**Hand-over: racing quadcopter for a rental fleet**

The customer runs drone-race evenings and rents the craft to beginners, who hit gates, nets and ground at up to 15 m/s several times a session. They want an FPV racing quadcopter: a small four-rotor craft flown by the picture from its nose camera, supplied with a hand-held radio. Volume is 2,000 a year. They would pay about 350 euros a set.

**Class and size**
- 210 mm between diagonally opposite motors; propellers up to 130 mm across.
- With propellers and antenna on, but without battery and action camera, it must drop into a case pocket 320 x 320 x 125 mm.
- No more than 420 g without battery and action camera.

**What it carries and does**
- Payload 0.3 kg: their 180 g battery (75 x 35 mm underneath) and a 120 g action camera.
- Thrust at least five times the weight with all that aboard.
- Heats last three minutes, with full throttle in bursts only.
- Nose camera adjustable by hand to at least 40 degrees up.
- Control and picture out to 300 m.
- If the radio link drops, the motors stop within three seconds.

**Must fit what they stock**
- Four-cell packs, 14.8 V nominal, 16.8 V full, 1,500 mAh, XT60 connector, strap 25 x 3 mm.
- Motors on four M3 screws on a 16 mm circle; propellers on M5 shafts.
- Boards on a 30.5 mm square of M3 holes.
- 19 mm wide cameras; SMA video antennas.

**Repairs**
- Trackside staff must change a broken arm in ten minutes with hand tools and no soldering.
- They don't want left and right spares where one will do.

**Surroundings**
- Grass, gravel and sports-hall floors, -10 to 40 °C. No flying in rain.

Processes and suppliers are open.

---

## What the numbers ask for

I plan on 346 g for the craft. The pieces as drawn add up nearer 372 g, so I size with that. With 0.3 kg aboard it weighs 0.67 kg, or 6.6 N. Five times that is 33 N, 8.2 N a rotor. I design for 10 N.

A crash at 15 m/s carries ½ x 0.67 x 15² = 75 J. An arm can store well under 1 J before it bends for good (worked below), so no arm within this mass survives every hit. The arm must be cheap, common to all corners and quick to change.

## Fitting four discs round a camera

| Choice | Option | At the limits | Result |
|---|---|---|---|
| Arm heading off the nose | 45° | A 65 mm blade sweeps through the front standoffs | Out |
| | 50° | Rotors 135 mm apart fore and aft; tips clear each other and the standoffs | Chosen |
| | 55° | Rotors 120 mm apart, so the discs overlap | Out |
| Frame | One cross-shaped plate | A broken arm means moving four motors and the boards | Out |
| | Four separate arms | Six screws and one cable tie | Chosen |
| Arm material | Woven carbon, 55 GPa | Little over half the weight; 0.58 mm bend at 10 N; dearer, splinters | Out on price |
| | 7075-T6, 72 GPa | 0.44 mm bend at 10 N | Chosen |

With 129 mm propellers at 50°, tips pass each other with just under 6 mm and pass the end standoffs with about 3 mm. The discs cover 290 x 264 mm.

## Arms that come off

Each arm is 4 mm thick and 10 mm wide. It is clamped between the 2 mm lower deck and a 2 mm clamp plate that reach 25 mm out, leaving 80 mm to the motor axis.

- Bend: 10 x 80³ / (3 x 72,000 x 53.3) = 0.44 mm.
- Stress at the outer clamp screw's hole: 10 x 83.5 / 22.1 = 38 MPa, against about 500.
- First yield is estimated at 130 N, to be tested. That stores 130² / (2 x 22 N/mm) = 0.38 J.
- With about 46 g at its end the arm rings near 110 Hz. Hover with the battery is about 160 Hz, so the rotors pass this on the way up.

The arm works either way up, so one pattern serves all corners. Press nuts in the clamp plate take the two root screws from below, and the boards stay in place.

Soft guards cover the arm tips and are the craft's feet. A bumper covers the nose. Brass bushes carry the screws' clamping force through the soft material.

## Rotors

The ideal power for 10 N through a 129 mm disc is about 180 W. At 27,000 rpm the shaft delivers 0.125 x 2,827 = 353 W, so the propeller may be only half efficient.

| | Needed | Given |
|---|---|---|
| Full thrust | 0.125 N m | 0.125 N m at 30 A, in bursts |
| Hover, 1.6 N | about 0.02 N m | 0.09 N m steady at 22 A |
| Voltage at 27,000 rpm | 11.7 V, plus about 1.4 V lost in the winding | 14.8 V nominal |

The motor has 12 slots, 14 poles and a 22 mm stator. It drives the propeller directly and has no encoder: the controller reads the idle phase. Two 684 bearings sit against shoulders in the base, which take thrust upward and blows downward. With no rain to keep out, the motor stays open for cooling. Take it off the arm, pull one clip, and the rotor slides out.

## Camera tilt

Two 1.5 mm side plates stand in slots in both decks, 19 mm apart. Wave washers press each pivot with about 40 N. Friction holds roughly 2 x 40 x 0.2 x 1.8 = 29 N mm; a 9 g camera 5 mm off its pivot needs under 3 N mm at full thrust. The top deck is notched ahead of the lens.

## Materials and processes at 2,000 a year

| Pieces | Material | Process | What it asks |
|---|---|---|---|
| Arms, lower deck, clamp plate | 7075-T6 | Routed, anodised | Flat outlines, rounded inside corners |
| Top deck, camera plates | Phenolic laminate | Routed | Round-ended slots |
| Standoffs | 6061-T6 | Turned | Bar diameter kept |
| Guards, bumper | TPU | Injection moulded | 1° draft, leaning open end |
| Battery pad | TPU sheet, 3 mm | Die-cut | Flat outline, rounded corners |
| Propellers | Polycarbonate | Injection moulded | Edges of 0.8 mm, gate under the nut |
| Motor base; bell | 6061-T6; 7075-T6 | Turned, milled | Vents and windows cut along the axis |
| Flux ring; shaft | S235; 420 stainless | Turned; shaft hardened and ground | Round shapes |
| Stator sheets | M270-35A | Stamped | Flat shape, rounded slot corners |
| Speed and flight controllers | FR4 | Etched, assembled | 30.5 mm holes |

Routing needs no tool for each plate. Moulds pay for the guards and propellers, which are used up fastest.

Camera, video transmitter, receiver, antenna, connectors, bearings, magnets and the six-channel radio are bought.

## Boards, power and wires

The speed controller lies lowest, then the flight controller on silicone grommets, then the video transmitter. Above its shield 4.2 mm stay free for the battery strap.

The battery lies over four screw heads, 1.65 mm high. A crash could drive them through soft foam and set the cells alight, so a firm 3 mm pad is glued to the top deck and holds the battery 1.35 mm above them. It has holes over the heads, through which the screws come out, and notches for the strap.

Four motors at 22 A draw 88 A, which empties 1.5 Ah in a minute. A three-minute heat with a fifth left averages 24 A, so the 60 A connector, which bears 180 A for seconds, and a controller with 30 A bursts, 120 A in all, suit the duty.

A tie lashes the battery leads to the lower deck, so a pull on the plug spares the solder. Motor leads lie on the arms. Receiver, camera and video leads have 3, 4 and 5 ways and can't be swapped. The receiver's aerial ends outside the metal frame, below a propeller.

## Assembly and service

Arms, clamp plate and posts go on the lower deck first, then guards and motors, speed controller and soldering, and the upper boards. Camera, bumper, standoffs and the top deck with its battery pad follow. Propellers go on last; black nuts mark the clockwise rotors and red the others.

To change an arm, remove four motor screws, two root screws and one tie. The motor stays on its leads.

## Check against the brief

- Motor diagonal 210 mm, propellers 129 mm of 130 mm: met.
- Pocket: met, 290 x 264 x 110 mm in 320 x 320 x 125 mm.
- Mass: met on estimate, 346 to 372 g of 420 g; to be weighed.
- Payload: the battery has its pad and strap slots; a mount for the action camera isn't in the model yet and must be drawn.
- Thrust: 40 / 6.6 = 6.1 times the weight by calculation; to be tested with the 0.3 kg payload. Five times needs 11.8 V at 4 x 25 A; whether their packs hold that has to be asked.
- Three-minute heat: to be tested.
- Hits at 15 m/s: missed, an arm takes 0.38 J of 75 J. It needs a mount that gives way, unless the customer takes arms as wearing parts; not yet asked.
- Camera: met, 45° up against 40°.
- Range of 300 m and motor stop within three seconds: to be tested.
- Stocked interfaces: met, with 16 mm motor circle, M5 shafts, 30.5 mm board holes, 19 mm camera bay, XT60 and SMA. Slots of 3 mm would leave the 3 mm strap no play, so they are 3.5 mm wide, which gives it 0.5 mm; the fit is to be tested.
- Arm change: no soldering, met; ten minutes to be timed. One arm fits every corner.
- -10 to 40 °C: to be tested.
- Price: to be quoted; alloy plate, one arm pattern and bought radio units serve it.

Weak spots that stay open:

- Alloy arms stay bent. With 3 mm at the blade tips, staff must check them after a crash. A blade that hits a standoff throws pieces, so after a hard knock the flight controller stops the motors and keeps them off until staff have checked the arms and plugged the battery in again. The trip level has to be tested before release, and heats lose time.
- Changing a whole motor needs three solder joints.
- The speed controller loses about 15 W at 4 x 22 A, and the rotors' discs end 13 mm outside it. Its temperature is untested and must be worked out for 40 °C; it may need a heat sink.
- There is no fuse or switch; the plug is the isolator. A short could start a fire, so a fuse must be offered to the customer.
- Open motors with a 0.2 mm air gap can pick up iron grit. On gravel that can jam a rotor, so the openings need a mesh.
- How far a crash presses the battery into its pad is untested. If it reached the screw heads, the cells could still catch fire. The squeeze must be worked out before release, and the pad made thicker if it comes to 1.35 mm.

design.py (build123d, millimetres) builds the pieces and their assembly, and ends with product, the parts list, where each made piece names the folder of its shop programs. Its other words: bodies: what moves as one, the first standing still; joins: how the copies of a body hold; joints: a tree, each at 0 in the pose drawn; cables: drawn only; order: each copy with the way it comes from, and how far; show: about six seconds of the product at work; beside: lies by the product; yearly: how many are made in a year; spec: the ratings, loads, sizes and flows of such a product; drives: what moves each axis; tools: tool points with their payload; balances: it walks, flies, swims or balances; tolerances: datums, sizes and fits that matter, by piece. Part 1 of 2:

FILE: design.py
import math

from build123d import *


# ---------------------------------------------------------------- layout (x to the nose, y to the left)
WHEELBASE, ARM_ANGLE = 210, 50
ARM_REACH = WHEELBASE / 2
ROTORS = {  # heading of the arm, spin from above (1: anticlockwise), heading of the first blade
    "front left": (ARM_ANGLE, -1, 75),
    "front right": (-ARM_ANGLE, 1, 41),
    "rear right": (ARM_ANGLE - 180, -1, 6),
    "rear left": (180 - ARM_ANGLE, 1, 103),
}
M3, M3_CLEAR, HEAD_D, HEAD_H = 3, 3.2, 5.7, 1.65  # ISO 7380 button heads
DECK_T, ARM_T, GUARD_FLOOR = 2, 4, 3
FOOT_H, FOOT_SIDE, FOOT_R = 2, 20.4, 4.5  # the soft foot under each guard, on which the craft stands
STANDOFF_D, STANDOFF_L, STANDOFF_TAP, STANDOFF_DRILL = 5, 35, 7.5, 9.5
Z_ARM = FOOT_H + GUARD_FLOOR
Z_LOWER, Z_MOTOR, Z_TOP = Z_ARM - DECK_T, Z_ARM + ARM_T, Z_ARM + STANDOFF_L
POST_END, POST_MID, POST_Y = 69, 27.5, 10
POSTS = [(x, side * POST_Y) for x in (POST_END, POST_MID, -POST_MID, -POST_END) for side in (1, -1)]
STACK = 30.5  # standard flight-stack pattern
STACK_HOLES = [(i * STACK / 2, j * STACK / 2) for i, j in ((1, 1), (1, -1), (-1, -1), (-1, 1))]
ROOT_SCREW = 11  # inner arm screws
PRESS_NUT_HOLE, PRESS_NUT_SHANK, PRESS_NUT_D, PRESS_NUT_H = 4.2, 1.8, 5.6, 1  # one for each arm screw

# ---------------------------------------------------------------- frame plates: corners are (x, y, radius), for the left half
SLOT_W = 3.5
TOP_EDGE = [(62.5, 0, 0), (62.5, 5.5, 4.5), (73, 6.5, 3.5), (73, 14, 4), (66, 14, 6), (63, 13.3, 6), (23, 13.3, 2), (20.5, 11.2, 1.5), (16, 16.3, 2),
            (-16, 16.3, 2), (-20.5, 11.2, 1.5), (-23.5, 13.3, 2), (-31, 13.3, 2), (-33.5, 11.5, 2), (-60, 11.5, 4), (-65, 14.3, 5), (-73.5, 14.3, 4),
            (-73.5, 6.5, 3.5), (-67, 4, 3), (-67, 0, 0)]
TOP_SLOTS = [(-15.5, 15.5, 12.5), (-17.5, 17.5, 4), (26, 45, 4)]  # from, to, y; the pack's strap, up to 25 x 3, runs under the deck between the outer pair
TOP_WINDOW = [(-32, 0, 2), (-35.5, 4, 2), (-46.5, 4, 2), (-50, 0, 2)]
PACK_PAD_T = 3  # the pack lies on it, clear of the top screws' heads
PACK_PAD_EDGE = [(34, 16.5, 3), (16.5, 16.5, 2), (16.5, 10.2, 2), (-16.5, 10.2, 2), (-16.5, 16.5, 2), (-34, 16.5, 3)]  # notched for the strap
SMA_X, SMA_HOLE = -60, 6.5  # SMA bulkhead, 1/4-36
NOSE = [(76.5, 0, 8), (73.3, 7.5, 8), (73.3, 14, 4)]
LOWER_EDGE = NOSE + [(66, 14, 6), (63, 13, 6), (24, 13, 6), (19, 19.5, 4), (12, 19.5, 4), (9, 15, 3), (-9, 15, 3), (-12, 19.5, 4), (-19, 19.5, 4),
                     (-24, 13, 6), (-62, 13, 6), (-65, 14.3, 5), (-73.5, 14.3, 4), (-73.5, 6.5, 3.5), (-70, 4, 3), (-70, 0, 0)]
LOWER_SLOTS = [(-65.5, -34, 0), (-54, -42, 6), (27, 43, 4.2), (50, 66, 4.2)]
LOWER_WINDOW = [(20.5, 0, 0), (20.5, 10.5, 2.5), (11, 3.5, 2.5), (11, 0, 0)]
CLAMP_EDGE = [(12.5, 0, 0), (12.5, 8, 4), (19.5, 11.5, 3.5), (19.5, 19.5, 4), (11.5, 19.5, 3.5), (8.5, 14.5, 3)]  # one quarter
ARM_W, ROOT_W, ROOT_GAP = 10, 11.5, 0.05
ARM_TIP = [(25.5, 0, 3.3), (14, 6.2, 10), (7.5, 12.2, 4), (0, 10.2, 8), (-9.5, 12.2, 3.5), (-12.5, 7.2, 3), (-21, ARM_W / 2, 20)]  # about the motor's axis
MOTOR_CIRCLE = 16  # four M3, the standard 16 mm mount of the 22 mm motors
SHAFT_HOLE, TIP_HOLE_AT = 8, 13.5
CAM_PLATE_T, CAM_W = 1.5, 19  # standard micro camera bay
CAM_PLATE_Y = (CAM_W + CAM_PLATE_T) / 2
TABS, TAB_L, TAB_PLAY, TAB_RELIEF = (37.5, 58.5), 5, 0.2, 0.9
CAM_EDGE = [(65, 0, 0), (65, 5.5, 2), (59.5, 8, 2.5), (59.5, 12.5, 2.5), (65, 14, 1.5), (65, STANDOFF_L / 2, 0.5), (32, STANDOFF_L / 2, 0.5), (32, 11.5, 1.5),
            (47, 6.5, 1.1), (36, 0, 2)]  # (x, height over the middle)
CAM_ARCH = (48, 4.3, 1.3)  # x, radius, how far its centre lies beyond the edge
CAM_X, CAM_SPARE_X, CAM_HOLE, CAM_WASHER_T, CAM_TILT, CAM_LIMIT = 59, 55.4, 2.1, 0.5, 12, 45
CAM_SCREW_L, CAM_TAP = 6, 4.8  # M2
Z_CAM = Z_ARM + STANDOFF_L / 2

# ---------------------------------------------------------------- guards
GUARD_WALL, GUARD_PLAY, GUARD_END, SOLE_EDGE, DRAFT = 1.8, 0.1, -13, 0.8, 1
SHUT_OFF = 4  # the lean of each shoe's open end, where the mould's halves meet
PEG_D, DRAIN_D = M3_CLEAR + 0.1, 6  # the peg in the arm's tip holds the guard until its screws are in
BUMPER_FLOOR, BUMPER_END = 2.8, 64.5
# Screw heads lie sunk in the soft floors. A bush pressed into the web under each takes its pull, and the head overlaps it and keeps the shoe on
SHOE_WEB, HEAD_ROOM, BUSH_D, BUSH_PRESS = 1, HEAD_D + 0.6, 4.5, 0.1

# ---------------------------------------------------------------- 2205 motor, 12 slots and 14 poles; z from the face on the arm
MOTOR_D, BASE_D, BASE_T, BASE_FLARE, RIM_Z, RIM_TOP, RIM_BORE = 27.9, 25.6, 3, 1.8, 3.6, 5, 24.6
VENT_AT, VENT_R = 13, 6
BEARING_BORE, BEARING_D, BEARING_W, BEARING_RACE = 4, 9, 4, 5.6  # 684
BEARING_Z, BEARING_STOP_D, BEARING_SEAT = (0.2, 9.5), 7.8, BEARING_D - 0.012  # N7
TUBE_D, TUBE_STEP_D, TUBE_TOP = 11, 12, BEARING_Z[1] + BEARING_W
TUBE_FLAT = TUBE_D / 2 - 0.2  # lines the laminations up, clocks the stator and takes its torque
STATOR_D, STATOR_Z, LAMINATIONS, LAMINATION_T, GLUE = 22, 6.1, 14, 0.35, 0.05
TEETH, TOOTH_W, YOKE_R, SHOE_R, SLOT_MOUTH = 12, 1.9, 6.5, 10.2, 1.3
COAT, COIL_FROM, COIL_STEP, COIL_BUILD = 0.15, 6.7, 1.05, (0.65, 0.95, 1.25)
POLES, MAGNET_ARC, MAGNET_H, AIR_GAP = 14, 21, 6, 0.2
COMB_W, COMB_H = 0.85, 1  # the bell's teeth between the magnets
COMB_AT = (MAGNET_ARC + 360 / POLES) / 2
RING_Z, RING_TOP, RING_BORE, RING_PRESS = 5.3, 13.3, 25, 0.04  # the wall carries the magnets' flux below its knee
SPIGOT_Z, BELL_BORE, BELL_SHOULDER, BELL_CEILING, BELL_CEILING_D = 11.5, 23.2, 13.9, 15, 20.8
BELL_TOP, BELL_TOP_D, SEAT_Z, SEAT_D, BELL_HOLE = 16.7, 19, 17.5, 11, 5.5
WINDOWS, WINDOW_IN, WINDOW_OUT, WINDOW_R, WINDOW_FLOOR, SPOKE_W = 8, 9.4, 13.1, 1.1, 13.7, 1.8
JOURNAL_D, SHAFT_END, SHAFT_TOP, THREAD_FROM = BEARING_BORE - 0.005, -1.8, 33, 22.5  # g5: with the clip off, the rotor slides out
M5, M5_PITCH, SHAFT_PRESS, SHAFT_BORE, SHAFT_BORE_L = 5, 0.8, 0.03, 2, 7
STEP_D, COLLAR_D, COLLAR_T = 5.2, 7, 1
CLIP_GROOVE_D, CLIP_GROOVE_W, CLIP_T, SHIM_T = 3.2, 0.65, 0.6, 0.3  # DIN 6799 3.2
SHIM_Z = BEARING_Z[0] - 0.05 - SHIM_T

# ---------------------------------------------------------------- propeller, 5.1 x 3 inch; z from the middle of the hub
HUB_D, HUB_H, HUB_BORE, ROOT_BLEND = 13, 8, 5.05, 0.8
HUB_POCKET_AT, HUB_POCKET_W, HUB_POCKET_ARC, HUB_POCKET_L = 4.4, 1.3, 24, 5.5  # between the blades
GATE_AT, GATE_WELL_D, GATE_WELL_H, GATE_WELL_POINT = 4.1, 2, 0.5, 0.6  # the gate lies sunk under the nut; a well at each blade keeps the balance
BLADES, PROP_R, CAMBER = 3, 64.5, 0.045
BLADE = [  # radius; y and z of the leading edge; y and z of the trailing edge; thickness; thickness of the trailing edge
    (4, 3.2, 1.2, -2.8, -1.7, 3.4, 1.6),
    (11, 5.2, 2.0, -4.6, -2.8, 2.4, 1.1),
    (18, 6.4, 2.2, -6.5, -3.4, 1.8, 0.9),
    (26, 7.1, 1.8, -7.2, -3.7, 1.5, 0.9),
    (34, 7.2, 1.2, -7.0, -3.6, 1.35, 0.9),
    (42, 6.9, 0.4, -6.2, -3.3, 1.25, 0.85),
    (50, 6.2, -0.3, -4.9, -2.9, 1.15, 0.8),
    (58, 5.0, -0.9, -3.4, -2.6, 1.1, 0.8),
    (65, 3.6, -1.3, -2.4, -2.4, 1, 0.8),
]
NUT_FLANGE, NUT_AF, NUT_H = 10.5, 8, 6  # a full thread stands above its nylon ring on hubs up to 8 thick

# ---------------------------------------------------------------- stack
BOARD_T, BOARD_HOLE = 1.6, 3.2
SPACER_AF, SPACER_L, SHORT_SPACER_L, SPACER_STUD = 5.5, 6, 5, 6
GROMMET_HOLE, GROMMET_D, GROMMET_LIP = 4, 6.5, 0.8  # the gyro board floats on four
ESC_L, ESC_W = 39, 41
ESC_TAB, ESC_TAB_W, ESC_TONGUE, ESC_TONGUE_W = 23.3, 19, 26.6, 9  # for the battery leads and for the capacitor
FC_SIDE, VTX_SIDE, VTX_T, VTX_WAIST = 37, 36, 1, 21.4
Z_CLAMP = Z_MOTOR + DECK_T
Z_POST = Z_CLAMP + PRESS_NUT_H
Z_ESC = Z_POST + SHORT_SPACER_L
Z_FC = Z_ESC + BOARD_T + SPACER_L + GROMMET_LIP
Z_VTX = Z_FC + BOARD_T + GROMMET_LIP + SHORT_SPACER_L
PHASE_PITCH, PHASE_PAD_Y, PHASE_PAD = 3.9, 18.8, (3.3, 2.4)
BATTERY_PAD, BATTERY_HOLE = (-19.4, 5.2), 3.4  # the leads enter from below
CAP_D, CAP_L, CAP_PITCH, CAP_PIN_X, CAP_REACH, CAP_LEAD, CAP_HOLE, CAP_PAD_T = 10, 10, 5, -25.1, 2, 0.6, 0.9, 1
Z_CAP = Z_ARM + CAP_PAD_T + CAP_D / 2
SH_PITCH, SH_DEPTH, SH_H, SH_MOUTH, SH_GRIP, SH_PINCH = 1, 4.25, 2.95, 3, 1.8, 0.04  # JST SH
USB_W, USB_DEPTH, USB_H = 7.5, 5, 2.5  # micro USB B
SOCKETS = {  # board, ways, x and y of the mouth, heading, side of the board; each lead has its own number of ways, so none fits another's socket
    "spare": ("fc", 6, -4.6, -17.9, -90, 1),
    "camera": ("fc", 4, 17.9, -4.2, 0, 1),
    "video": ("fc", 5, 17.9, 4.2, 0, 1),
    "receiver": ("fc", 3, -17.9, -4.2, 180, 1),
    "motors": ("fc", 8, 17.9, 0, 0, -1),
    "command": ("esc", 8, 18.9, 0, 0, -1),
}
USB_AT = (5.2, -19)
VTX_JACK = (-14.5, 4.2)
RX_L, RX_W, RX_T, RX_X, TAPE_T = 20, 14, 3, -28, 0.5  # in the rear bay, behind the strap and the video transmitter
RX_LOOP, RX_SAG = 14, 4  # its lead's loop, behind and below it
AERIAL_WIRE, AERIAL_L, AERIAL_FROM, AERIAL_DROP, AERIAL_HEADING, Z_AERIAL = 1.1, 31, 10, 5.5, 150, 10  # it stands out to the left, under the propeller
CAM_BACK, CAM_FRONT, LENS_D, LENS_FRONT, CAM_SOCKET_AT = -9, 2.6, 14, 10.5, (-4.2, 3)
SMA_D, SMA_AF, SMA_STUD, SMA_NUT_H, SMA_TAIL = 6.35, 8, 9.5, 1.8, 8
ANTENNA_NUT, ANTENNA_CAP_D, ANTENNA_CAP_H, ANTENNA_L = 8, 16.8, 12, 65
XT60_W, XT60_T, XT60_L, XT60_PITCH, XT60_CUP, XT60_SLEEVE_L = 15.6, 8, 16, 7.2, 2, 6
TIE_AT, TIE_W, TIE_T, TIE_HEAD = 33, 2.5, 1, (4.5, 4.4, 3.6)
MOTOR_WIRE, BATTERY_WIRE, SIGNAL_WIRE, COAX = 1.7, 3.4, 0.8, 1.4
SLEEVE_AT, SLEEVE_L, SLEEVE_T, SLEEVE_GRIP = -19.5, 10, 0.3, 0.04
BATTERY_TIE_X, BATTERY_TIE_Y, TIE_SLOT = -33, BATTERY_PAD[1] + BATTERY_WIRE / 2, (4.4, 2.2)  # lashes leads and capacitor to the lower deck
Z_LEADS = Z_ESC - BATTERY_WIRE / 2

# ---------------------------------------------------------------- six-channel radio, a bought unit; x up its face, y to the left, z out of its face
RADIO_EDGE = [(156, 0, 0), (156, 29, 0), (151.5, 35, 0), (146, 77, 0), (130, 87, 0), (15, 87, 0), (1, 75, 0), (0, 0, 0)]
RADIO_SEAM, RADIO_FACE, RADIO_WALL = 20, 40, 2  # depths
GIMBAL_AT, GIMBAL_D, GIMBAL_Z, CRADLE_R, CRADLE_L, STICK_BALL, STICK_L, STICK_THROW = (97, 54.5), 56, 27, 16, 37, 12, 32, 25
FASCIA = [(59.5, 0, 0), (59.5, 40, 1), (55, 43, 1), (55, 64, 1.5), (12, 64, 2), (4.5, 57, 2), (4.5, 0, 0)]
DISPLAY = (30.5, 35.5, 69)  # x of its middle, height, width
KEYS, BIND_AT, POWER_AT = [(x, side * 52.5) for x in (48, 37) for side in (1, -1)], (13.5, 52.5), (16, -52)
KNOB_PANEL = [(153, 0, 0), (153, 28, 1), (126, 28.5, 1), (120, 23, 1), (120, 0, 0)]
BADGE = [(134.5, 0, 0), (134.5, 17.5, 1), (132.3, 19.5, 1), (127.7, 19.5, 1), (125.5, 17.5, 1), (125.5, 0, 0)]
CHEVRON = [(145, 0, 0), (149, 8.5, 0), (147.3, 8.5, 0), (143.3, 0, 0)]
SWITCH_PANEL = [(146, 36.5, 1), (143, 73, 1), (133, 79, 1), (125, 73, 0.5), (129, 61, 20), (129, 48, 20), (125.5, 41, 1), (128, 36.5, 1)]
CENTRE_PAD = [(110.5, 0, 0), (110.5, 14.5, 0), (112.5, 16, 0), (112.5, 22, 0), (106, 25, 0), (103, 13, 0), (81, 13, 0), (78.5, 16, 0), (81, 25, 0), (69, 36, 0),
              (65, 33, 0), (65, 19, 0), (71, 14, 0), (74, 0, 0)]
GRIP = [(99, 87.3, 0), (19, 87.3, 0), (22, 74.5, 3), (72, 74.5, 4), (84, 82.5, 10)]
KNOBS_AT, LONG_TOGGLE, SHORT_TOGGLE = (144.5, 17.5), (138, 49, 22), (134.5, 68.5, 14)  # x, y, lever
TRIMS = [(92, 18.7, 0), (92, -18.7, 0), (62.3, 54, 90), (62.3, -54, 90)]
TRIM_SLOT = (13, 4.8, 0.8)
SCALE_AT, SCALE_STEP, TICK_W = 14, 10, 0.4  # the scales on the gimbals' cradles
HANDLE_X, HANDLE_T, AERIAL_TIP = 184, 11, 192
RADIO_HEEL, HUMP_X, HUMP_H = 9, 100, 20  # it lies on the heel of its case and on the hump behind the gimbals
RADIO_AT, RADIO_HEADING = (334, -184), 130

UP, DOWN = (Align.CENTER, Align.CENTER, Align.MIN), (Align.CENTER, Align.CENTER, Align.MAX)


def polar(radius, angle):
    return radius * math.cos(math.radians(angle)), radius * math.sin(math.radians(angle))


def turned(point, angle):
    return tuple(Vector(*point).rotate(Axis.Z, angle))[:2]


def both_sides(half):
    """A closed list of corners from its left half."""
    return half + [(x, -y, r) for x, y, r in half[::-1] if y]


def outline(corners, grow=0):
    """The face inside anticlockwise corners (x, y, radius), set out by grow."""
    spots, ends = [Vector(x, y) for x, y, _ in corners], []
    for i, (spot, (_, _, radius)) in enumerate(zip(spots, corners)):
        come, go = (spot - spots[i - 1]).normalized(), (spots[(i + 1) % len(spots)] - spot).normalized()
        turn = math.atan2(come.cross(go).Z, come.dot(go))
        if abs(turn) < 1e-6:
            continue
        out = Vector(come.Y + go.Y, -come.X - go.X).normalized()
        spot, radius = spot + out * grow / math.cos(turn / 2), radius and radius + grow * math.copysign(1, turn)
        reach = radius * abs(math.tan(turn / 2))
        ends.append((spot - come * reach, spot - out * math.copysign(radius, turn) * (1 / math.cos(turn / 2) - 1), spot + go * reach))
    edges = []
    for (_, _, last), (start, middle, end) in zip(ends[-1:] + ends, ends):
        edges.append(Edge.make_line(last, start))
        if start != end:
            edges.append(Edge.make_three_point_arc(start, middle, end))
    return Face(Wire(edges))


def section(points):
    """The face to revolve about z, from (radius, z) points."""
    return Face(Wire.make_polygon([(r, 0, z) for r, z in points]))


def paired(slots):
    return [(start, end, side * y) for start, end, y in slots for side in ((1, -1) if y else (1,))]


# ================================================================ frame
ROOT_HOLES = [polar(ROOT_SCREW, heading) for heading, _, _ in ROTORS.values()]
TAB_SLOTS = [(x, side * CAM_PLATE_Y) for x in TABS for side in (1, -1)]
TAB_SLOT = (TAB_L + CAM_PLATE_T - TAB_PLAY, CAM_PLATE_T + TAB_PLAY)
MOTOR_SCREWS = [polar(MOTOR_CIRCLE / 2, 45 + 90 * k) for k in range(4)]


def make_top_deck():
    with BuildPart() as deck:
        with BuildSketch():
            add(outline(both_sides(TOP_EDGE)))
            add(outline(both_sides(TOP_WINDOW)), mode=Mode.SUBTRACT)
            for start, end, y in paired(TOP_SLOTS):
                with Locations(((start + end) / 2, y)):
                    SlotOverall(end - start, SLOT_W, mode=Mode.SUBTRACT)
            with Locations(*TAB_SLOTS):
                SlotOverall(*TAB_SLOT, mode=Mode.SUBTRACT)
        extrude(amount=DECK_T)
        with Locations(*POSTS):
            Hole(M3_CLEAR / 2)
        with Locations((SMA_X, 0)):
            Hole(SMA_HOLE / 2)
    return deck.part


def make_battery_pad():
    """The middle top screws go in and out through its holes."""
    with BuildPart() as pad:
        extrude(outline(both_sides(PACK_PAD_EDGE)), PACK_PAD_T)
        with Locations(*POSTS[2:6]):
            Hole(HEAD_ROOM / 2)
    return pad.part


def make_lower_deck():
    with BuildPart() as deck:
        with BuildSketch():
            add(outline(both_sides(LOWER_EDGE)))
            for heading in (0, 180):  # the rear window
                add(outline(both_sides(LOWER_WINDOW)), rotation=heading, mode=Mode.SUBTRACT)
            for start, end, y in paired(LOWER_SLOTS):
                with Locations(((start + end) / 2, y)):
                    SlotOverall(end - start, SLOT_W, mode=Mode.SUBTRACT)
            with Locations(*TAB_SLOTS):
                SlotOverall(*TAB_SLOT, mode=Mode.SUBTRACT)
            with Locations((BATTERY_TIE_X, 0)), GridLocations(0, 2 * BATTERY_TIE_Y + TIE_T, 1, 2):
                SlotOverall(*TIE_SLOT, mode=Mode.SUBTRACT)
        extrude(amount=DECK_T)
        with Locations(*POSTS, *STACK_HOLES, *ROOT_HOLES):
            Hole(M3_CLEAR / 2)
    return deck.part


def make_clamp_plate():
    with BuildPart() as plate:
        extrude(outline(both_sides(CLAMP_EDGE + [(-x, y, r) for x, y, r in CLAMP_EDGE[::-1]])), DECK_T)
        with Locations(*ROOT_HOLES, *STACK_HOLES):
            Hole(PRESS_NUT_HOLE / 2)
    return plate.part


def make_arm():
    """Along x from the middle of the craft. The four mitred roots bear on each other; two of the arms lie upside down."""
    tip = [(ARM_REACH + x, y, r) for x, y, r in ARM_TIP]
    left = tip + [(31, ARM_W / 2, 20), (26, ROOT_W / 2, 20)]
    apex, slope = turned((ROOT_GAP, ROOT_GAP), -ARM_ANGLE)[0], math.tan(math.radians(ARM_ANGLE))
    root = [(apex + ROOT_W / 2 * slope, ROOT_W / 2, 1), (apex, 0, 1.5), (apex + ROOT_W / 2 / slope, -ROOT_W / 2, 1)]
    with BuildPart() as arm:
        with BuildSketch():
            add(outline(left + root + both_sides(left)[len(left):]))
        extrude(amount=ARM_T / 2, both=True)
        with Locations((ROOT_SCREW, 0), turned(STACK_HOLES[0], -ARM_ANGLE), (ARM_REACH + TIP_HOLE_AT, 0)):
            Hole(M3_CLEAR / 2)
        with Locations((ARM_REACH, 0)):
            Hole(SHAFT_HOLE / 2)
            with Locations(*MOTOR_SCREWS):
                Hole(M3_CLEAR / 2)
    return arm.part


def make_camera_plate():
    edge = STANDOFF_L / 2
    top = []
    for x in TABS[::-1]:  # each tab has a relief at its roots
        for way, order in ((1, 1), (-1, -1)):
            flank = x + way * TAB_L / 2
            relief = flank + way * 2.2 * TAB_RELIEF
            top += [(relief, edge, 0), (relief, edge - 1, TAB_RELIEF), (flank, edge - 1, TAB_RELIEF), (flank, edge + DECK_T, 0.5)][::order]
    with BuildPart() as plate:
        with BuildSketch():
            add(outline(both_sides(CAM_EDGE[:6] + top + CAM_EDGE[6:])))
            x, radius, beyond = CAM_ARCH
            with Locations((x, edge + beyond), (x, -edge - beyond)):
                Circle(radius, mode=Mode.SUBTRACT)
        extrude(amount=CAM_PLATE_T / 2, both=True)
        with Locations((CAM_X, 0), (CAM_SPARE_X, 0)):
            Hole(CAM_HOLE / 2)
    return plate.part


def make_standoff():
    with BuildPart() as standoff:
        Cylinder(STANDOFF_D / 2, STANDOFF_L, align=UP)
        chamfer(standoff.edges().filter_by(GeomType.CIRCLE), 0.2)
        tap_drill = (M3 - 0.5) / 2
        bore = [(0, 0), (M3 / 2, 0), (M3 / 2, STANDOFF_TAP), (tap_drill, STANDOFF_TAP), (tap_drill, STANDOFF_DRILL), (0, STANDOFF_DRILL + 0.6 * tap_drill)]
        revolve(section(bore), Axis.Z, mode=Mode.SUBTRACT)
        revolve(section([(r, STANDOFF_L - z) for r, z in bore]), Axis.Z, mode=Mode.SUBTRACT)
    return standoff.part


def shoe(corners, end, height):
    """The outside of a soft shoe round a plate's tip: rim at z = 0, drafted downward, cut off at x = end."""
    with BuildPart() as body:
        extrude(outline(corners, GUARD_PLAY + GUARD_WALL), height, dir=(0, 0, -1), taper=DRAFT)
        fillet(body.edges().group_by(Axis.Z)[0], SOLE_EDGE)
        split(bisect_by=Plane((end, 0, 0), z_dir=Vector(1, 0, 0).rotate(Axis.Y, -SHUT_OFF)))
    return body.part


GUARD_CORNERS = both_sides(ARM_TIP[:-1] + [(-21, ARM_W / 2, 0)])
BUMPER_CORNERS = both_sides(NOSE + [(66, 14, 6), (60, 12, 0)])


def guard_body():
    with BuildPart() as body:
        add(shoe(GUARD_CORNERS, GUARD_END, ARM_T + GUARD_FLOOR))
        with BuildSketch(Plane.XY.offset(-ARM_T - GUARD_FLOOR)):
            RectangleRounded(FOOT_SIDE, FOOT_SIDE, FOOT_R)
        extrude(amount=-FOOT_H, taper=DRAFT)
    return body.part


def bumper_body():
    return shoe(BUMPER_CORNERS, BUMPER_END, DECK_T + BUMPER_FLOOR)


def make_motor_guard():
    with BuildPart() as guard:
        add(guard_body())
        with BuildSketch(Plane.XY.offset(-ARM_T)):
            add(outline(GUARD_CORNERS, GUARD_PLAY))
        extrude(amount=ARM_T + 1, taper=-DRAFT, mode=Mode.SUBTRACT)
        with Locations(Plane.XY.offset(-ARM_T - SHOE_WEB)), Locations(*MOTOR_SCREWS):
            Hole((BUSH_D - BUSH_PRESS) / 2)
            Cylinder(HEAD_ROOM / 2, Z_ARM, align=DOWN, mode=Mode.SUBTRACT)
        Hole(DRAIN_D / 2)
        with Locations((TIP_HOLE_AT, 0, -ARM_T)):
            Cylinder(PEG_D / 2, ARM_T - 0.1, align=UP)
        chamfer(guard.edges(Select.LAST).filter_by(GeomType.CIRCLE).sort_by(Axis.Z)[-1], 0.3)
    return guard.part


def make_nose_bumper():
    with BuildPart() as bumper:
        add(bumper_body())
        with BuildSketch(Plane.XY.offset(-DECK_T)):
            add(outline(BUMPER_CORNERS, GUARD_PLAY))
        extrude(amount=DECK_T + 1, taper=-DRAFT, mode=Mode.SUBTRACT)
        with Locations(Plane.XY.offset(-DECK_T - SHOE_WEB)), Locations(*POSTS[:2]):
            Hole((BUSH_D - BUSH_PRESS) / 2)
            Cylinder(HEAD_ROOM / 2, BUMPER_FLOOR, align=DOWN, mode=Mode.SUBTRACT)
    return bumper.part


# ================================================================ motor
def make_motor_base():
    """The leads leave by the vent toward -x."""
    lower, upper = BEARING_Z[0] + BEARING_W, BEARING_Z[1]
    bore, stop, tube = BEARING_SEAT / 2, BEARING_STOP_D / 2, TUBE_D / 2
    with BuildPart() as base:
        revolve(section([
            (bore + 0.2, 0), (BASE_D / 2, 0), (BASE_D / 2, BASE_FLARE), (MOTOR_D / 2, RIM_Z), (MOTOR_D / 2, RIM_TOP), (RIM_BORE / 2, RIM_TOP), (RIM_BORE / 2, BASE_T),
            (TUBE_STEP_D / 2, BASE_T), (TUBE_STEP_D / 2, STATOR_Z), (tube, STATOR_Z), (tube, TUBE_TOP - 0.3), (tube - 0.3, TUBE_TOP), (bore + 0.2, TUBE_TOP),
            (bore, TUBE_TOP - 0.2), (bore, upper), (stop, upper), (stop, lower), (bore, lower), (bore, 0.2)]), Axis.Z)
        with PolarLocations(VENT_AT, 4):
            Cylinder(VENT_R, RIM_Z, align=UP, mode=Mode.SUBTRACT)
        with Locations(*MOTOR_SCREWS):
            Cylinder(M3 / 2, BASE_T, align=UP, mode=Mode.SUBTRACT)
        with Locations((TUBE_FLAT, 0, STATOR_Z)):
            Box(1, TUBE_D, TUBE_TOP, align=(Align.MIN, Align.CENTER, Align.MIN), mode=Mode.SUBTRACT)
    return base.part


def stator_slot():
    """The corners of the slot that lies along +x."""
    half = 180 / TEETH
    foot, shoulder = (turned((along, -TOOTH_W / 2), half) for along in (YOKE_R, SHOE_R))
    side = [(STATOR_D / 2 + 0.5, SLOT_MOUTH / 2, 0), (SHOE_R + 0.1, SLOT_MOUTH / 2, 0), (*shoulder, 0.2), (*foot, 0.3)]
    return both_sides(side)


def stator_bore():
    with BuildSketch() as bore:
        Circle((TUBE_D + GLUE) / 2)
        split(bisect_by=Plane.YZ.offset(TUBE_FLAT + GLUE / 2), keep=Keep.BOTTOM)
    return bore.face()


def make_lamination():
    with BuildPart() as lamination:
        with BuildSketch():
            Circle(STATOR_D / 2)
            add(stator_bore(), mode=Mode.SUBTRACT)
            with PolarLocations(0, TEETH):
                add(outline(stator_slot()), mode=Mode.SUBTRACT)
        extrude(amount=LAMINATION_T)
    return lamination.part


STACK_H = LAMINATIONS * LAMINATION_T


def make_stator_coat():
    """Epoxy over the slots and both ends of the bonded stack, between the punched edges and the wire; bore and pole faces stay bare"""
    with BuildPart() as coat:
        for inset, height, mode in ((COAT, STACK_H + 2 * COAT, Mode.ADD), (0, STACK_H, Mode.SUBTRACT)):
            with BuildSketch():
                Circle(STATOR_D / 2 - inset)
                Circle(TUBE_STEP_D / 2 + inset, mode=Mode.SUBTRACT)
                with PolarLocations(0, TEETH):
                    add(outline(stator_slot(), -inset), mode=Mode.SUBTRACT)
            extrude(amount=height / 2, both=True, mode=mode)
    return coat.part


def make_winding():
    """Twelve coils, each thicker toward the tooth's shoe, and the crossovers under them."""
    # The single turns are not drawn
    tooth, stack = TOOTH_W + 2 * COAT, STACK_H + 2 * COAT
    with BuildPart() as coil:
        for k, build in enumerate(COIL_BUILD):
            with BuildSketch(Plane.YZ.offset(COIL_FROM + k * COIL_STEP)):
                RectangleRounded(tooth + 2 * build, stack + 2 * build + 0.6, build + 0.4)
                Rectangle(tooth + 0.02, stack + 0.02, mode=Mode.SUBTRACT)
            extrude(amount=COIL_STEP)
    with BuildPart() as winding:
        with PolarLocations(0, TEETH, 180 / TEETH):
            add(coil.part)
        with BuildSketch(Plane.XY.offset(-stack / 2 - 1.2)):
            Circle(COIL_FROM + 0.7)
            Circle(COIL_FROM - 0.3, mode=Mode.SUBTRACT)
        extrude(amount=0.8)
    return winding.part


def make_flux_ring():
    with BuildPart() as ring:
        inside, outside = RING_BORE / 2, MOTOR_D / 2
        revolve(section([(inside, RING_Z), (outside - 0.2, RING_Z), (outside, RING_Z + 0.2), (outside, RING_TOP), (inside + 0.2, RING_TOP), (inside, RING_TOP - 0.2)]), Axis.Z)
    return ring.part


def make_magnet():
    inside, outside, foot = STATOR_D / 2 + AIR_GAP, (RING_BORE - GLUE) / 2, SPIGOT_Z - MAGNET_H
    with BuildPart() as magnet:
        revolve(section([(inside, foot), (outside, foot), (outside, SPIGOT_Z), (inside, SPIGOT_Z)]), Axis.Z, MAGNET_ARC)
    return magnet.part


def bell_window():
    """The window that lies along +x, between two straight spokes."""
    half = 180 / WINDOWS
    with BuildSketch() as window:
        Circle(WINDOW_OUT)
        Circle(WINDOW_IN, mode=Mode.SUBTRACT)
        apex = SPOKE_W / 2 / math.sin(math.radians(half))
        x, y = polar(MOTOR_D, half)
        Polygon((apex, 0), (apex + x, -y), (apex + x, y), align=None, mode=Mode.INTERSECT)
        fillet(window.vertices(), WINDOW_R)
    return window.face()


def make_bell():
    """The flux ring is pressed on its spigot, which ends in a comb that spaces the magnets."""
    hole, spigot, tip = BELL_HOLE / 2, (RING_BORE + RING_PRESS) / 2, SPIGOT_Z - COMB_H
    with BuildPart() as bell:
        revolve(section([
            (hole + 0.3, BELL_CEILING), (BELL_CEILING_D / 2, BELL_CEILING), (BELL_BORE / 2, BELL_SHOULDER), (BELL_BORE / 2, tip), (spigot - 0.2, tip),
            (spigot, tip + 0.5), (spigot, RING_TOP), (MOTOR_D / 2, RING_TOP), (MOTOR_D / 2, BELL_SHOULDER), (BELL_TOP_D / 2, BELL_TOP), (SEAT_D / 2 + 0.8, BELL_TOP),
            (SEAT_D / 2, SEAT_Z), (hole, SEAT_Z), (hole, BELL_CEILING + 0.3)]), Axis.Z)
        with BuildSketch(Plane.XY.offset(WINDOW_FLOOR)):
            with PolarLocations(0, WINDOWS):
                add(bell_window())
        extrude(amount=SEAT_Z, mode=Mode.SUBTRACT)
        with BuildSketch(Plane.XY.offset(tip)):
            Circle(MOTOR_D / 2)
            with PolarLocations(BELL_BORE / 2, POLES, COMB_AT):
                Rectangle(3, COMB_W, mode=Mode.SUBTRACT)
        extrude(amount=COMB_H, mode=Mode.SUBTRACT)
    return bell.part


def make_balancing_putty():
    """Its mass and its place round the bell's bore are found for each rotor on the balancing stand, to grade G2.5"""
    outside = BELL_BORE / 2
    with BuildPart() as putty:
        revolve(section([(outside - 0.7, SPIGOT_Z + 0.6), (outside, SPIGOT_Z + 0.2), (outside, RING_TOP), (outside - 0.7, RING_TOP - 0.4)]), Axis.Z, 35)
    return putty.part


def make_shaft():
    """The nut clamps propeller and bell against the collar, which holds them square; the step under it bears on the upper bearing's inner ring."""
    journal, seat, groove, collar = JOURNAL_D / 2, (BELL_HOLE + SHAFT_PRESS) / 2, CLIP_GROOVE_D / 2, BELL_CEILING - COLLAR_T
    with BuildPart() as shaft:
        revolve(section([
            (0, SHAFT_END), (journal - 0.3, SHAFT_END), (journal, SHAFT_END + 0.3), (journal, SHIM_Z - CLIP_GROOVE_W), (groove, SHIM_Z - CLIP_GROOVE_W), (groove, SHIM_Z),
            (journal, SHIM_Z), (journal, TUBE_TOP), (STEP_D / 2, TUBE_TOP), (STEP_D / 2, collar), (COLLAR_D / 2, collar), (COLLAR_D / 2, BELL_CEILING), (seat, BELL_CEILING),
            (seat, SEAT_Z - 0.4), (M5 / 2, SEAT_Z - 0.1), (M5 / 2, SHAFT_TOP - 0.5), (M5 / 2 - 0.5, SHAFT_TOP), (SHAFT_BORE / 2, SHAFT_TOP),
            (SHAFT_BORE / 2, SHAFT_TOP - SHAFT_BORE_L), (0, SHAFT_TOP - SHAFT_BORE_L - 0.3 * SHAFT_BORE)]), Axis.Z)
    return shaft.part


def make_ring(bore, outside, height):
    with BuildPart() as ring:
        Cylinder(outside / 2, height, align=UP)
        Hole(bore / 2)
    return ring.part


def make_bearing_inner():
    return make_ring(BEARING_BORE, BEARING_RACE, BEARING_W)  # the balls that keep it in the outer ring are not drawn


def make_bearing_outer():
    with BuildPart() as ring:
        add(make_ring(BEARING_RACE + 0.1, BEARING_D, BEARING_W))
        with Locations((0, 0, 0), (0, 0, BEARING_W - 0.3)):
            Cylinder(BEARING_STOP_D / 2 - 0.1, 0.3, align=UP, mode=Mode.SUBTRACT)  # the shields lie below the faces
    return ring.part


def make_shim():
    return make_ring(BEARING_BORE + 0.05, BEARING_RACE + 0.4, SHIM_T)


def make_clip():
    with BuildPart() as clip:
        with BuildSketch():
            Circle(3.5)
            Circle(CLIP_GROOVE_D / 2, mode=Mode.SUBTRACT)
            Polygon((0, -1.2), (3.5, -1.7), (3.5, 1.7), (0, 1.2), align=None, mode=Mode.SUBTRACT)
        extrude(amount=CLIP_T)
    return clip.part


# ================================================================ propeller
def mean_line(row, share):
    """(y, z) on a blade section's cambered middle line, from the leading (0) to the trailing edge (1)."""
    y0, z0, y1, z1 = row[1:5]
    return y0 + (y1 - y0) * share, z0 + (z1 - z0) * share + 4 * CAMBER * math.dist((y0, z0), (y1, z1)) * share * (1 - share)


def blade_section(row, spin):
    """A cambered aerofoil, thickest a third of the way back, with a round nose and a tail that rounds off over its last millimetre."""
    thickest, edge = row[5:]
    spots = []
    for angle in range(-90, 270, 10):
        along, across = polar(1, angle)
        y, z = mean_line(row, (1 - along) / 2)
        spots.append(Vector(row[0], spin * y, z + (thickest - edge) * across * (1 + along) / 2.6 + edge * math.tanh((2.5 - 1.5 * along) * across) / 2))
    return Face(Wire([Edge.make_spline(spots, periodic=True, parameters=list(range(len(spots) + 1)))]))


def make_propeller(spin):
    lean = HUB_H / 2 * math.tan(math.radians(DRAFT))
    with BuildPart() as blade:
        loft([blade_section(row, spin) for row in BLADE])
        tip = [(0, -9, 0), (PROP_R + 1.3, -9, 0), (PROP_R - 0.9, 2.5, 4), (PROP_R - 6.5, 7, 0), (PROP_R - 8, 9, 0), (0, 9, 0)]
        extrude(outline([(x, spin * y, r) for x, y, r in tip][::spin]), HUB_H, both=True, mode=Mode.INTERSECT)
    with BuildPart() as propeller:
        hub, top = HUB_D / 2, HUB_H / 2
        with BuildSketch(Plane.XZ.rotated((0, 0, 180 / BLADES))):
            with BuildLine():
                Polyline((hub - lean, top), (0, top), (0, -top), (hub - lean, -top))
                ThreePointArc((hub - lean, -top), (hub, 0), (hub - lean, top))  # drafted both ways
            make_face()
        revolve(axis=Axis.Z)
        with PolarLocations(0, BLADES):
            add(blade.part)
        fillet(propeller.edges().filter_by(lambda edge: edge.geom_type == GeomType.BSPLINE and edge.center().length < HUB_D), ROOT_BLEND)
        chamfer(propeller.edges().group_by(Axis.Z)[-1], 0.5)
        Cone(HUB_BORE / 2 + 1.2 * lean, HUB_BORE / 2, HUB_H, mode=Mode.SUBTRACT)
        with BuildSketch(Plane.XY.offset(-HUB_H / 2)):
            with PolarLocations(0, BLADES, 180 / BLADES):
                SlotArc(Edge.make_circle(HUB_POCKET_AT, start_angle=-HUB_POCKET_ARC / 2, end_angle=HUB_POCKET_ARC / 2), HUB_POCKET_W)
        extrude(amount=HUB_POCKET_L, taper=DRAFT, mode=Mode.SUBTRACT)
        with Locations((0, 0, top - GATE_WELL_H)), PolarLocations(GATE_AT, BLADES):
            Cylinder(GATE_WELL_D / 2, GATE_WELL_H, align=UP, mode=Mode.SUBTRACT)
            Cone(0, GATE_WELL_D / 2, GATE_WELL_POINT, align=DOWN, mode=Mode.SUBTRACT)
    return propeller.part


def make_propeller_ccw():
    return make_propeller(1)


def make_propeller_cw():
    return make_propeller(-1)


# ================================================================ fasteners
def hexagon(across, height):
    """A hexagon on z = 0 with turned corners."""
    with BuildPart() as prism:
        Cylinder(0.59 * across, height, align=UP)
        chamfer(prism.edges().filter_by(GeomType.CIRCLE), 0.08 * across)
        with BuildSketch():
            RegularPolygon(across / 2, 6, major_radius=False)
        extrude(amount=height, mode=Mode.INTERSECT)
    return prism.part


def make_button_screw(length):
    with BuildPart() as screw:
        with BuildSketch(Plane.XZ):
            with BuildLine():
                Polyline((1.15, HEAD_H), (0, HEAD_H), (0, -length), (M3 / 2 - 0.35, -length), (M3 / 2, 0.35 - length), (M3 / 2, 0), (HEAD_D / 2, 0), (HEAD_D / 2, 0.25))
                RadiusArc((HEAD_D / 2, 0.25), (1.15, HEAD_H), -3.5)
            make_face()
        revolve(axis=Axis.Z)
        with BuildSketch(Plane.XY.offset(HEAD_H)):
            RegularPolygon(1, 6, major_radius=False)
        extrude(amount=-1.1, mode=Mode.SUBTRACT)
    return screw.part


def make_camera_screw():
    with BuildPart() as screw:
        Cylinder(2, 1.6, align=UP)
        fillet(screw.edges().sort_by(Axis.Z)[-1], 0.9)
        Cylinder(1, CAM_SCREW_L, align=DOWN)
        with Locations((0, 0, 1.6)), PolarLocations(0, 2, 0, 180):
            Box(2, 0.5, 0.9, align=DOWN, mode=Mode.SUBTRACT)
    return screw.part


def make_camera_washer():
    """Drawn flat, at its fitted height"""
    return make_ring(2.2, 5, CAM_WASHER_T)


def make_bush():
    return make_ring(M3_CLEAR, BUSH_D, SHOE_WEB)


def make_grommet():
    """Drawn at its fitted height: the spacers squeeze each lip by 0.2."""
    with BuildPart() as grommet:
        Cylinder(GROMMET_HOLE / 2, BOARD_T, align=UP)
        with Locations((0, 0, -GROMMET_LIP), (0, 0, BOARD_T)):
            Cylinder(GROMMET_D / 2, GROMMET_LIP, align=UP)
        Hole(M3 / 2)
    return grommet.part


def make_press_nut():
    with BuildPart() as nut:
        Cylinder(PRESS_NUT_D / 2, PRESS_NUT_H, align=UP)
        Cylinder(PRESS_NUT_HOLE / 2, PRESS_NUT_SHANK, align=DOWN)  # its knurl, 4.4 across, cuts into the plate: drawn plain
        Hole(M3 / 2)
    return nut.part


def make_stack_nut():
    with BuildPart() as nut:
        add(hexagon(SPACER_AF, 2.4))
        Hole(M3 / 2)
    return nut.part


def make_spacer(length):
    """Male-female, stud upward."""
    with BuildPart() as spacer:
        add(hexagon(SPACER_AF, length))
        with Locations((0, 0, length)):
            Cylinder(M3 / 2, SPACER_STUD, align=UP)
        chamfer(spacer.edges().group_by(Axis.Z)[-1], 0.3)
        Cylinder(M3 / 2, length - 1, align=UP, mode=Mode.SUBTRACT)
    return spacer.part


def make_propeller_nut():
    with BuildPart() as nut:
        revolve(section([(0, 0), (NUT_FLANGE / 2, 0), (NUT_FLANGE / 2, 0.8), (NUT_AF / 2 - 0.2, 1.8), (NUT_AF / 2 - 0.2, NUT_H), (0, NUT_H)]), Axis.Z)
        fillet(nut.edges().filter_by(GeomType.CIRCLE).sort_by(Axis.Z)[-1], 0.8)
        with Locations((0, 0, 0.5)):
            add(hexagon(NUT_AF, NUT_H - 2))
        Hole(M5 / 2)
    return nut.part


def tie_loop(inside, head_at):
    """A tie drawn tight round the corners (y, z, radius), with its head at (y, z)."""
    with BuildPart() as tie:
        with BuildSketch(Plane.YZ):
            add(outline(inside, TIE_T))
            add(outline(inside), mode=Mode.SUBTRACT)
        extrude(amount=TIE_W / 2, both=True)
        with BuildSketch(Plane.YZ):
            with Locations(head_at):
                RectangleRounded(*TIE_HEAD[1:], 0.8)
        extrude(amount=TIE_HEAD[0] / 2, both=True)
    return tie.part


def make_cable_tie():
    """Round the arm and its three leads; the arm runs along x."""
    side, leads, top = ARM_W / 2, 1.5 * MOTOR_WIRE, MOTOR_WIRE + 2 * SLEEVE_T
    inside = [(side, -ARM_T, 0.05), (side, 0, 0.05), (leads + 0.2, top, 0.8), (-leads - 0.2, top, 0.8), (-side, 0, 0.05), (-side, -ARM_T, 0.05)]
    return tie_loop(inside, (0, -ARM_T - TIE_HEAD[2] / 2 - 0.2))


def make_battery_tie():
    """It draws both battery leads down on the capacitor, so that a pull on the plug ends in the lower deck; z = 0 is that deck's underside."""
    side, top = BATTERY_TIE_Y, Z_ESC - Z_LOWER
    inside = [(side, 0, 0.05), (side, top, BATTERY_WIRE / 2), (-side, top, BATTERY_WIRE / 2), (-side, 0, 0.05)]
    return tie_loop(inside, (side / 3, top + TIE_HEAD[2] / 2 + 0.2))


def make_aerial_tie():
    """Round a standoff; its tail, along x, is left long as the aerial's mast."""
    with BuildPart() as tie:
        with BuildSketch():
            Circle(STANDOFF_D / 2 + TIE_T)
            Rectangle(AERIAL_FROM + AERIAL_L, TIE_T, align=(Align.MIN, Align.CENTER))
            Circle(STANDOFF_D / 2, mode=Mode.SUBTRACT)
        extrude(amount=TIE_W / 2, both=True)
        with BuildSketch():
            with Locations(((STANDOFF_D + TIE_HEAD[2]) / 2 + 0.2, 0)):
                RectangleRounded(TIE_HEAD[2], TIE_HEAD[1], 0.8)
        extrude(amount=TIE_HEAD[0] / 2, both=True)
    return tie.part


def make_aerial_sleeve():
    """Shrunk over the mast and the aerial's bared end, which lies on it."""
    with BuildPart() as sleeve:
        with BuildSketch(Plane.YZ.offset(AERIAL_FROM)):
            with Locations((0, AERIAL_WIRE / 2)):
                RectangleRounded(AERIAL_WIRE + 2 * SLEEVE_T, TIE_W + AERIAL_WIRE + 2 * SLEEVE_T, 0.6)
            Rectangle(TIE_T - SLEEVE_GRIP, TIE_W, mode=Mode.SUBTRACT)
            with Locations((0, TIE_W / 2)):
                Rectangle(AERIAL_WIRE, AERIAL_WIRE, align=(Align.CENTER, Align.MIN), mode=Mode.SUBTRACT)
        extrude(amount=AERIAL_L)
    return sleeve.part


def make_lead_sleeve():
    with BuildPart() as sleeve:
        with BuildSketch(Plane.YZ):
            SlotOverall(3 * MOTOR_WIRE + 2 * SLEEVE_T + 0.1, MOTOR_WIRE + 2 * SLEEVE_T)
            SlotOverall(3 * MOTOR_WIRE + 0.1, MOTOR_WIRE, mode=Mode.SUBTRACT)
        extrude(amount=SLEEVE_L / 2, both=True)
    return sleeve.part


# ================================================================ electronics
ESC_EDGE = both_sides([(ESC_L / 2, 0, 0), (ESC_L / 2, ESC_W / 2, 3), (-ESC_L / 2, ESC_W / 2, 3), (-ESC_L / 2, ESC_TAB_W / 2, 1), (-ESC_TAB, ESC_TAB_W / 2, 1.5),
                       (-ESC_TAB, ESC_TONGUE_W / 2, 1), (-ESC_TONGUE, ESC_TONGUE_W / 2, 1.5), (-ESC_TONGUE, 0, 0)])
FC_EDGE = both_sides([(FC_SIDE / 2, FC_SIDE / 2, 3), (-FC_SIDE / 2, FC_SIDE / 2, 3)])


def make_speed_controller():
    with BuildPart() as board:
        extrude(outline(ESC_EDGE), BOARD_T)
        with Locations(*STACK_HOLES):
            Hole(BOARD_HOLE / 2)
        with Locations((CAP_PIN_X, CAP_PITCH / 2), (CAP_PIN_X, -CAP_PITCH / 2)):
            Hole(CAP_HOLE / 2)
        with Locations(BATTERY_PAD, (BATTERY_PAD[0], -BATTERY_PAD[1])):
            Hole(BATTERY_HOLE / 2)
    return board.part


def make_flight_controller():
    with BuildPart() as board:
        extrude(outline(FC_EDGE), BOARD_T)
        with Locations(*STACK_HOLES):
            Hole(GROMMET_HOLE / 2)
    return board.part


def make_socket(ways):
    """JST SH, side entry: the mouth at x = 0 faces +x; the rib in its floor keys the plug."""
    with BuildPart() as socket:
        Box(SH_DEPTH, ways * SH_PITCH + 2, SH_H, align=(Align.MAX, Align.CENTER, Align.MIN))
        add(plug_nose(ways), mode=Mode.SUBTRACT)
    return socket.part


def plug_nose(ways, pinch=0):
    with BuildPart() as nose:
        with Locations((0, 0, SH_H / 2)):
            Box(SH_MOUTH, ways * SH_PITCH + 0.6 + pinch, 1.9, align=(Align.MAX, Align.CENTER, Align.CENTER))
        with Locations((0, 0, SH_H / 2 - 0.8)):
            Box(SH_MOUTH, ways * SH_PITCH - 1, 0.3, align=(Align.MAX, Align.CENTER, Align.CENTER), mode=Mode.SUBTRACT)
    return nose.part


def make_plug(ways):
    with BuildPart() as plug:
        add(plug_nose(ways, SH_PINCH))
        with Locations((0, 0, SH_H / 2)):
            Box(SH_GRIP, ways * SH_PITCH + 2, SH_H - 0.35, align=(Align.MIN, Align.CENTER, Align.CENTER))
    return plug.part

def make_usb_socket():
    shell = [(USB_W / 2 - 1, 0, 0.4), (USB_W / 2, 1, 0.4), (USB_W / 2, USB_H, 0.5), (-USB_W / 2, USB_H, 0.5), (-USB_W / 2, 1, 0.4), (1 - USB_W / 2, 0, 0.4)]
    with BuildPart() as socket:
        with BuildSketch(Plane.YZ):
            add(outline(shell))
        extrude(amount=-USB_DEPTH)
        with BuildSketch(Plane.YZ):
            add(outline(shell, -0.3))
            with Locations((0, 1.6)):
                Rectangle(5, 0.6, mode=Mode.SUBTRACT)  # the tongue
        extrude(amount=-3.5, mode=Mode.SUBTRACT)
    return socket.part


def make_capacitor():
    """It lies behind the speed controller, with its legs bent up along z into holes of their own."""
    bend, rise = CAP_REACH / 2, Z_ESC + BOARD_T - Z_CAP
    with BuildPart() as capacitor:
        with BuildSketch(Plane.YZ.offset(-CAP_REACH)):
            Circle(CAP_D / 2)
        extrude(amount=-CAP_L)
        fillet(capacitor.edges().filter_by(GeomType.CIRCLE), 0.6)
        for y in (CAP_PITCH / 2, -CAP_PITCH / 2):
            with BuildLine() as leg:
                FilletPolyline((-CAP_REACH, y, 0), (0, y, 0), (0, y, rise), radius=bend)
            with BuildSketch(Plane.XY.offset(rise)):
                with Locations((0, y)):
                    Circle(CAP_LEAD / 2)
            sweep(path=leg.line)
    return capacitor.part


def make_capacitor_pad():
    with BuildPart() as pad:
        Box(CAP_L, CAP_D - 2, CAP_PAD_T, align=UP)
    return pad.part


def make_solder_joint():
    """The bead over a motor lead's end."""
    with BuildPart() as bead:
        with BuildSketch():
            RectangleRounded(PHASE_PAD[0] - 0.2, PHASE_PAD[1] - 0.2, 0.9)
        extrude(amount=MOTOR_WIRE + 0.3)
        fillet(bead.edges().group_by(Axis.Z)[-1], 0.8)
    return bead.part


def make_video_transmitter():
    side, waist = VTX_SIDE / 2, VTX_WAIST / 2
    with BuildPart() as board:
        extrude(outline(both_sides([(side, side, 2.7), (12, side, 2.7), (12, waist, 2), (-12, waist, 2), (-12, side, 2.7), (-side, side, 2.7)])), VTX_T)
        with Locations(*STACK_HOLES):
            Hole(BOARD_HOLE / 2)
        with Locations((*VTX_JACK, VTX_T)):
            Cylinder(1, 1.2, align=UP)  # U.FL jack
    return board.part


def make_video_shield():
    """The can over the 5.8 GHz stage"""
    with BuildPart() as can:
        with BuildSketch():
            RectangleRounded(20, 16, 1)
        extrude(amount=2)
        fillet(can.edges().group_by(Axis.Z)[-1], 0.3)
    return can.part


def make_coax_plug():
    """U.FL, its lead toward -x"""
    with BuildPart() as plug:
        Cylinder(1.3, 2.2, align=UP)
        with Locations((0, 0, 1.4)):
            Box(3.5, 1.8, 1.6, align=(Align.MAX, Align.CENTER, Align.CENTER))
        Cylinder(0.98, 1.2, align=UP, mode=Mode.SUBTRACT)
    return plug.part


def make_receiver():
    with BuildPart() as receiver:
        Box(RX_L, RX_W, RX_T, align=DOWN)
        fillet(receiver.edges().filter_by(Axis.X), 1)
    return receiver.part


def make_receiver_tape():
    with BuildPart() as tape:
        Box(RX_L - 2, RX_W - 2, TAPE_T, align=DOWN)
    return tape.part


def make_camera():
    """About its pivot, looking along +x."""
    with BuildPart() as camera:
        with BuildSketch(Plane.YZ.offset(CAM_BACK)):
            RectangleRounded(CAM_W, CAM_W, 2)
        extrude(amount=CAM_FRONT - CAM_BACK)
        chamfer(camera.edges().group_by(Axis.X)[-1], 0.5)
        with BuildSketch(Plane.YZ.offset(CAM_FRONT)):
            Circle(LENS_D / 2 + 0.3)  # lock ring
        extrude(amount=1.8)
        with Locations(Plane.XZ.offset(CAM_W / 2), Plane.ZX.offset(CAM_W / 2)):
            Cylinder(1, CAM_TAP, align=DOWN, mode=Mode.SUBTRACT)
        with Locations(CAM_SOCKET):
            add(plug_nose(4), mode=Mode.SUBTRACT)
    return camera.part


def make_lens_barrel():
    """Along z from the lock ring."""
    length = LENS_FRONT - CAM_FRONT - 1.8
    with BuildPart() as barrel:
        revolve(section([(0, 0), (6, 0), (6, 1.6), (LENS_D / 2, 2.2), (LENS_D / 2, length - 0.6), (LENS_D / 2 - 0.6, length), (5.6, length), (3.3, length - 1), (3.5, length - 1.2), (0, length - 1.2)]), Axis.Z)
    return barrel.part


def make_lens_glass():
    with BuildPart() as glass:
        with BuildSketch(Plane.XZ):
            with BuildLine():
                Polyline((0, 1.1), (0, 0), (3.5, 0))
                RadiusArc((3.5, 0), (0, 1.1), -6.2)
            make_face()
        revolve(axis=Axis.Z)
    return glass.part


def make_sma_socket():
    """z = 0 is the underside of the top deck."""
    with BuildPart() as socket:
        with Locations((0, 0, -2)):
            add(hexagon(SMA_AF, 2))
        Cylinder(SMA_D / 2, SMA_STUD, align=UP)
        Cylinder(2, SMA_TAIL, align=DOWN)
    return socket.part


def make_sma_nut():
    with BuildPart() as nut:
        add(hexagon(SMA_AF, SMA_NUT_H))
        Hole(SMA_D / 2)
    return nut.part


ANTENNA_SOCKET = SMA_STUD - DECK_T - SMA_NUT_H - 0.7
STEM_L = ANTENNA_L - ANTENNA_NUT - ANTENNA_CAP_H - 3


def make_antenna_nut():
    with BuildPart() as nut:
        with Locations((0, 0, 1.2)):
            add(hexagon(SMA_AF, ANTENNA_NUT - 2))
        Cylinder(SMA_AF / 2 - 0.1, ANTENNA_NUT, align=UP)
        Cylinder(SMA_D / 2, ANTENNA_SOCKET, align=UP, mode=Mode.SUBTRACT)
    return nut.part


def make_antenna_stem():
    with BuildPart() as stem:
        revolve(section([(0, 0), (3.1, 0), (3.1, 9), (2.4, 10), (2.4, 16.5), (1.8, 17.5), (1.8, STEM_L), (0, STEM_L)]), Axis.Z)
    return stem.part


def make_antenna_cap():
    with BuildPart() as cap:
        with Locations((0, 0, 3)):
            Cylinder(ANTENNA_CAP_D / 2, ANTENNA_CAP_H, align=UP)
        fillet(cap.edges().filter_by(GeomType.CIRCLE), 1.2)
        Cone(2.6, 3.2, 3, align=UP)
    return cap.part


def make_battery_plug():
    """XT60 male: the leads enter at x = 0, the shroud opens toward +x; the two cut corners key it."""
    w, t = XT60_W / 2, XT60_T / 2
    shroud = [(w, -t, 0.6), (w, t, 0.6), (2.6 - w, t, 0.6), (-w, t - 2.6, 0.6), (-w, 2.6 - t, 0.6), (2.6 - w, -t, 0.6)]
    with BuildPart() as plug:
        with BuildSketch(Plane.YZ):
            add(outline(shroud))
        extrude(amount=XT60_L)
        with BuildSketch(Plane.YZ.offset(XT60_L)):
            add(outline(shroud, -0.5))
        extrude(amount=-8, mode=Mode.SUBTRACT)
        with BuildSketch(Plane.YZ):
            with GridLocations(XT60_PITCH, 0, 2, 1):
                Circle(2.8)
        extrude(amount=XT60_CUP, mode=Mode.SUBTRACT)
        with BuildSketch(Plane.YZ):
            with GridLocations(XT60_PITCH, 0, 2, 1):
                Circle(1.75)
        extrude(amount=XT60_L, mode=Mode.SUBTRACT)
    return plug.part


def make_plug_sleeve():
    """Shrunk over a pin's solder cup and its lead."""
    with BuildPart() as sleeve:
        with BuildSketch(Plane.YZ.offset(XT60_CUP)):
            Circle(2.3)
            Circle(1.75 - SLEEVE_GRIP / 2, mode=Mode.SUBTRACT)
        extrude(amount=-XT60_SLEEVE_L)
    return sleeve.part


def make_battery_pin():
    with BuildPart() as pin:
        with BuildSketch(Plane.YZ):
            Circle(1.75)
        extrude(amount=XT60_L - 1.5)
        fillet(pin.edges().sort_by(Axis.X)[-1], 0.8)
    return pin.part


# ================================================================ radio
def other_side(corners):
    return [(x, -y, r) for x, y, r in corners[::-1]]


def slab(corners, levels):
    """A bevelled block: the outline, set out by grow at each (z, grow)."""
    return Solid.make_loft([outline(corners, grow).outer_wire().moved(Pos(0, 0, z)) for z, grow in levels], ruled=True)


def radio_tub():
    return slab(both_sides(RADIO_EDGE), [(0, -9), (5, -3), (12, 0), (RADIO_SEAM - 0.4, 0), (RADIO_SEAM, -0.4)])


def make_radio_back():
    hump = both_sides([(122, 44, 0), (116, 50, 0), (HUMP_X, 50, 0)])
    with BuildPart() as shell:
        add(radio_tub())
        add(slab(hump, [(-HUMP_H, 0), (4 - HUMP_H, 7), (0, 19)]))
        add(slab(hump, [(RADIO_WALL - HUMP_H, 0), (5 - HUMP_H, 5), (RADIO_WALL, 17)]), mode=Mode.SUBTRACT)
        add(slab(both_sides(RADIO_EDGE), [(RADIO_WALL, -10), (12, -RADIO_WALL - 1), (RADIO_SEAM, -RADIO_WALL)]), mode=Mode.SUBTRACT)
        with Locations((0.5, 55, 13), (0.5, -55, 13)):
            Box(5, 10, 10)  # feet
        with BuildSketch():
            with Locations((45, 0)):
                RectangleRounded(58, 66, 3)
                RectangleRounded(56.5, 64.5, 2.4, mode=Mode.SUBTRACT)
        extrude(amount=0.6, mode=Mode.SUBTRACT)  # seam of the battery door
    return shell.part


def radio_skin(grow=0):
    return slab(both_sides(RADIO_EDGE), [(RADIO_SEAM, grow - 0.4), (RADIO_SEAM + 0.4, grow), (RADIO_FACE - 7, grow), (RADIO_FACE + grow, grow / 2 - 5)])


def make_radio_grip(side):
    with BuildPart() as grip:
        extrude(outline(GRIP if side > 0 else other_side(GRIP)), 2 * RADIO_FACE)
        add(radio_skin(0.6), mode=Mode.INTERSECT)
        add(radio_skin(), mode=Mode.SUBTRACT)
    return grip.part
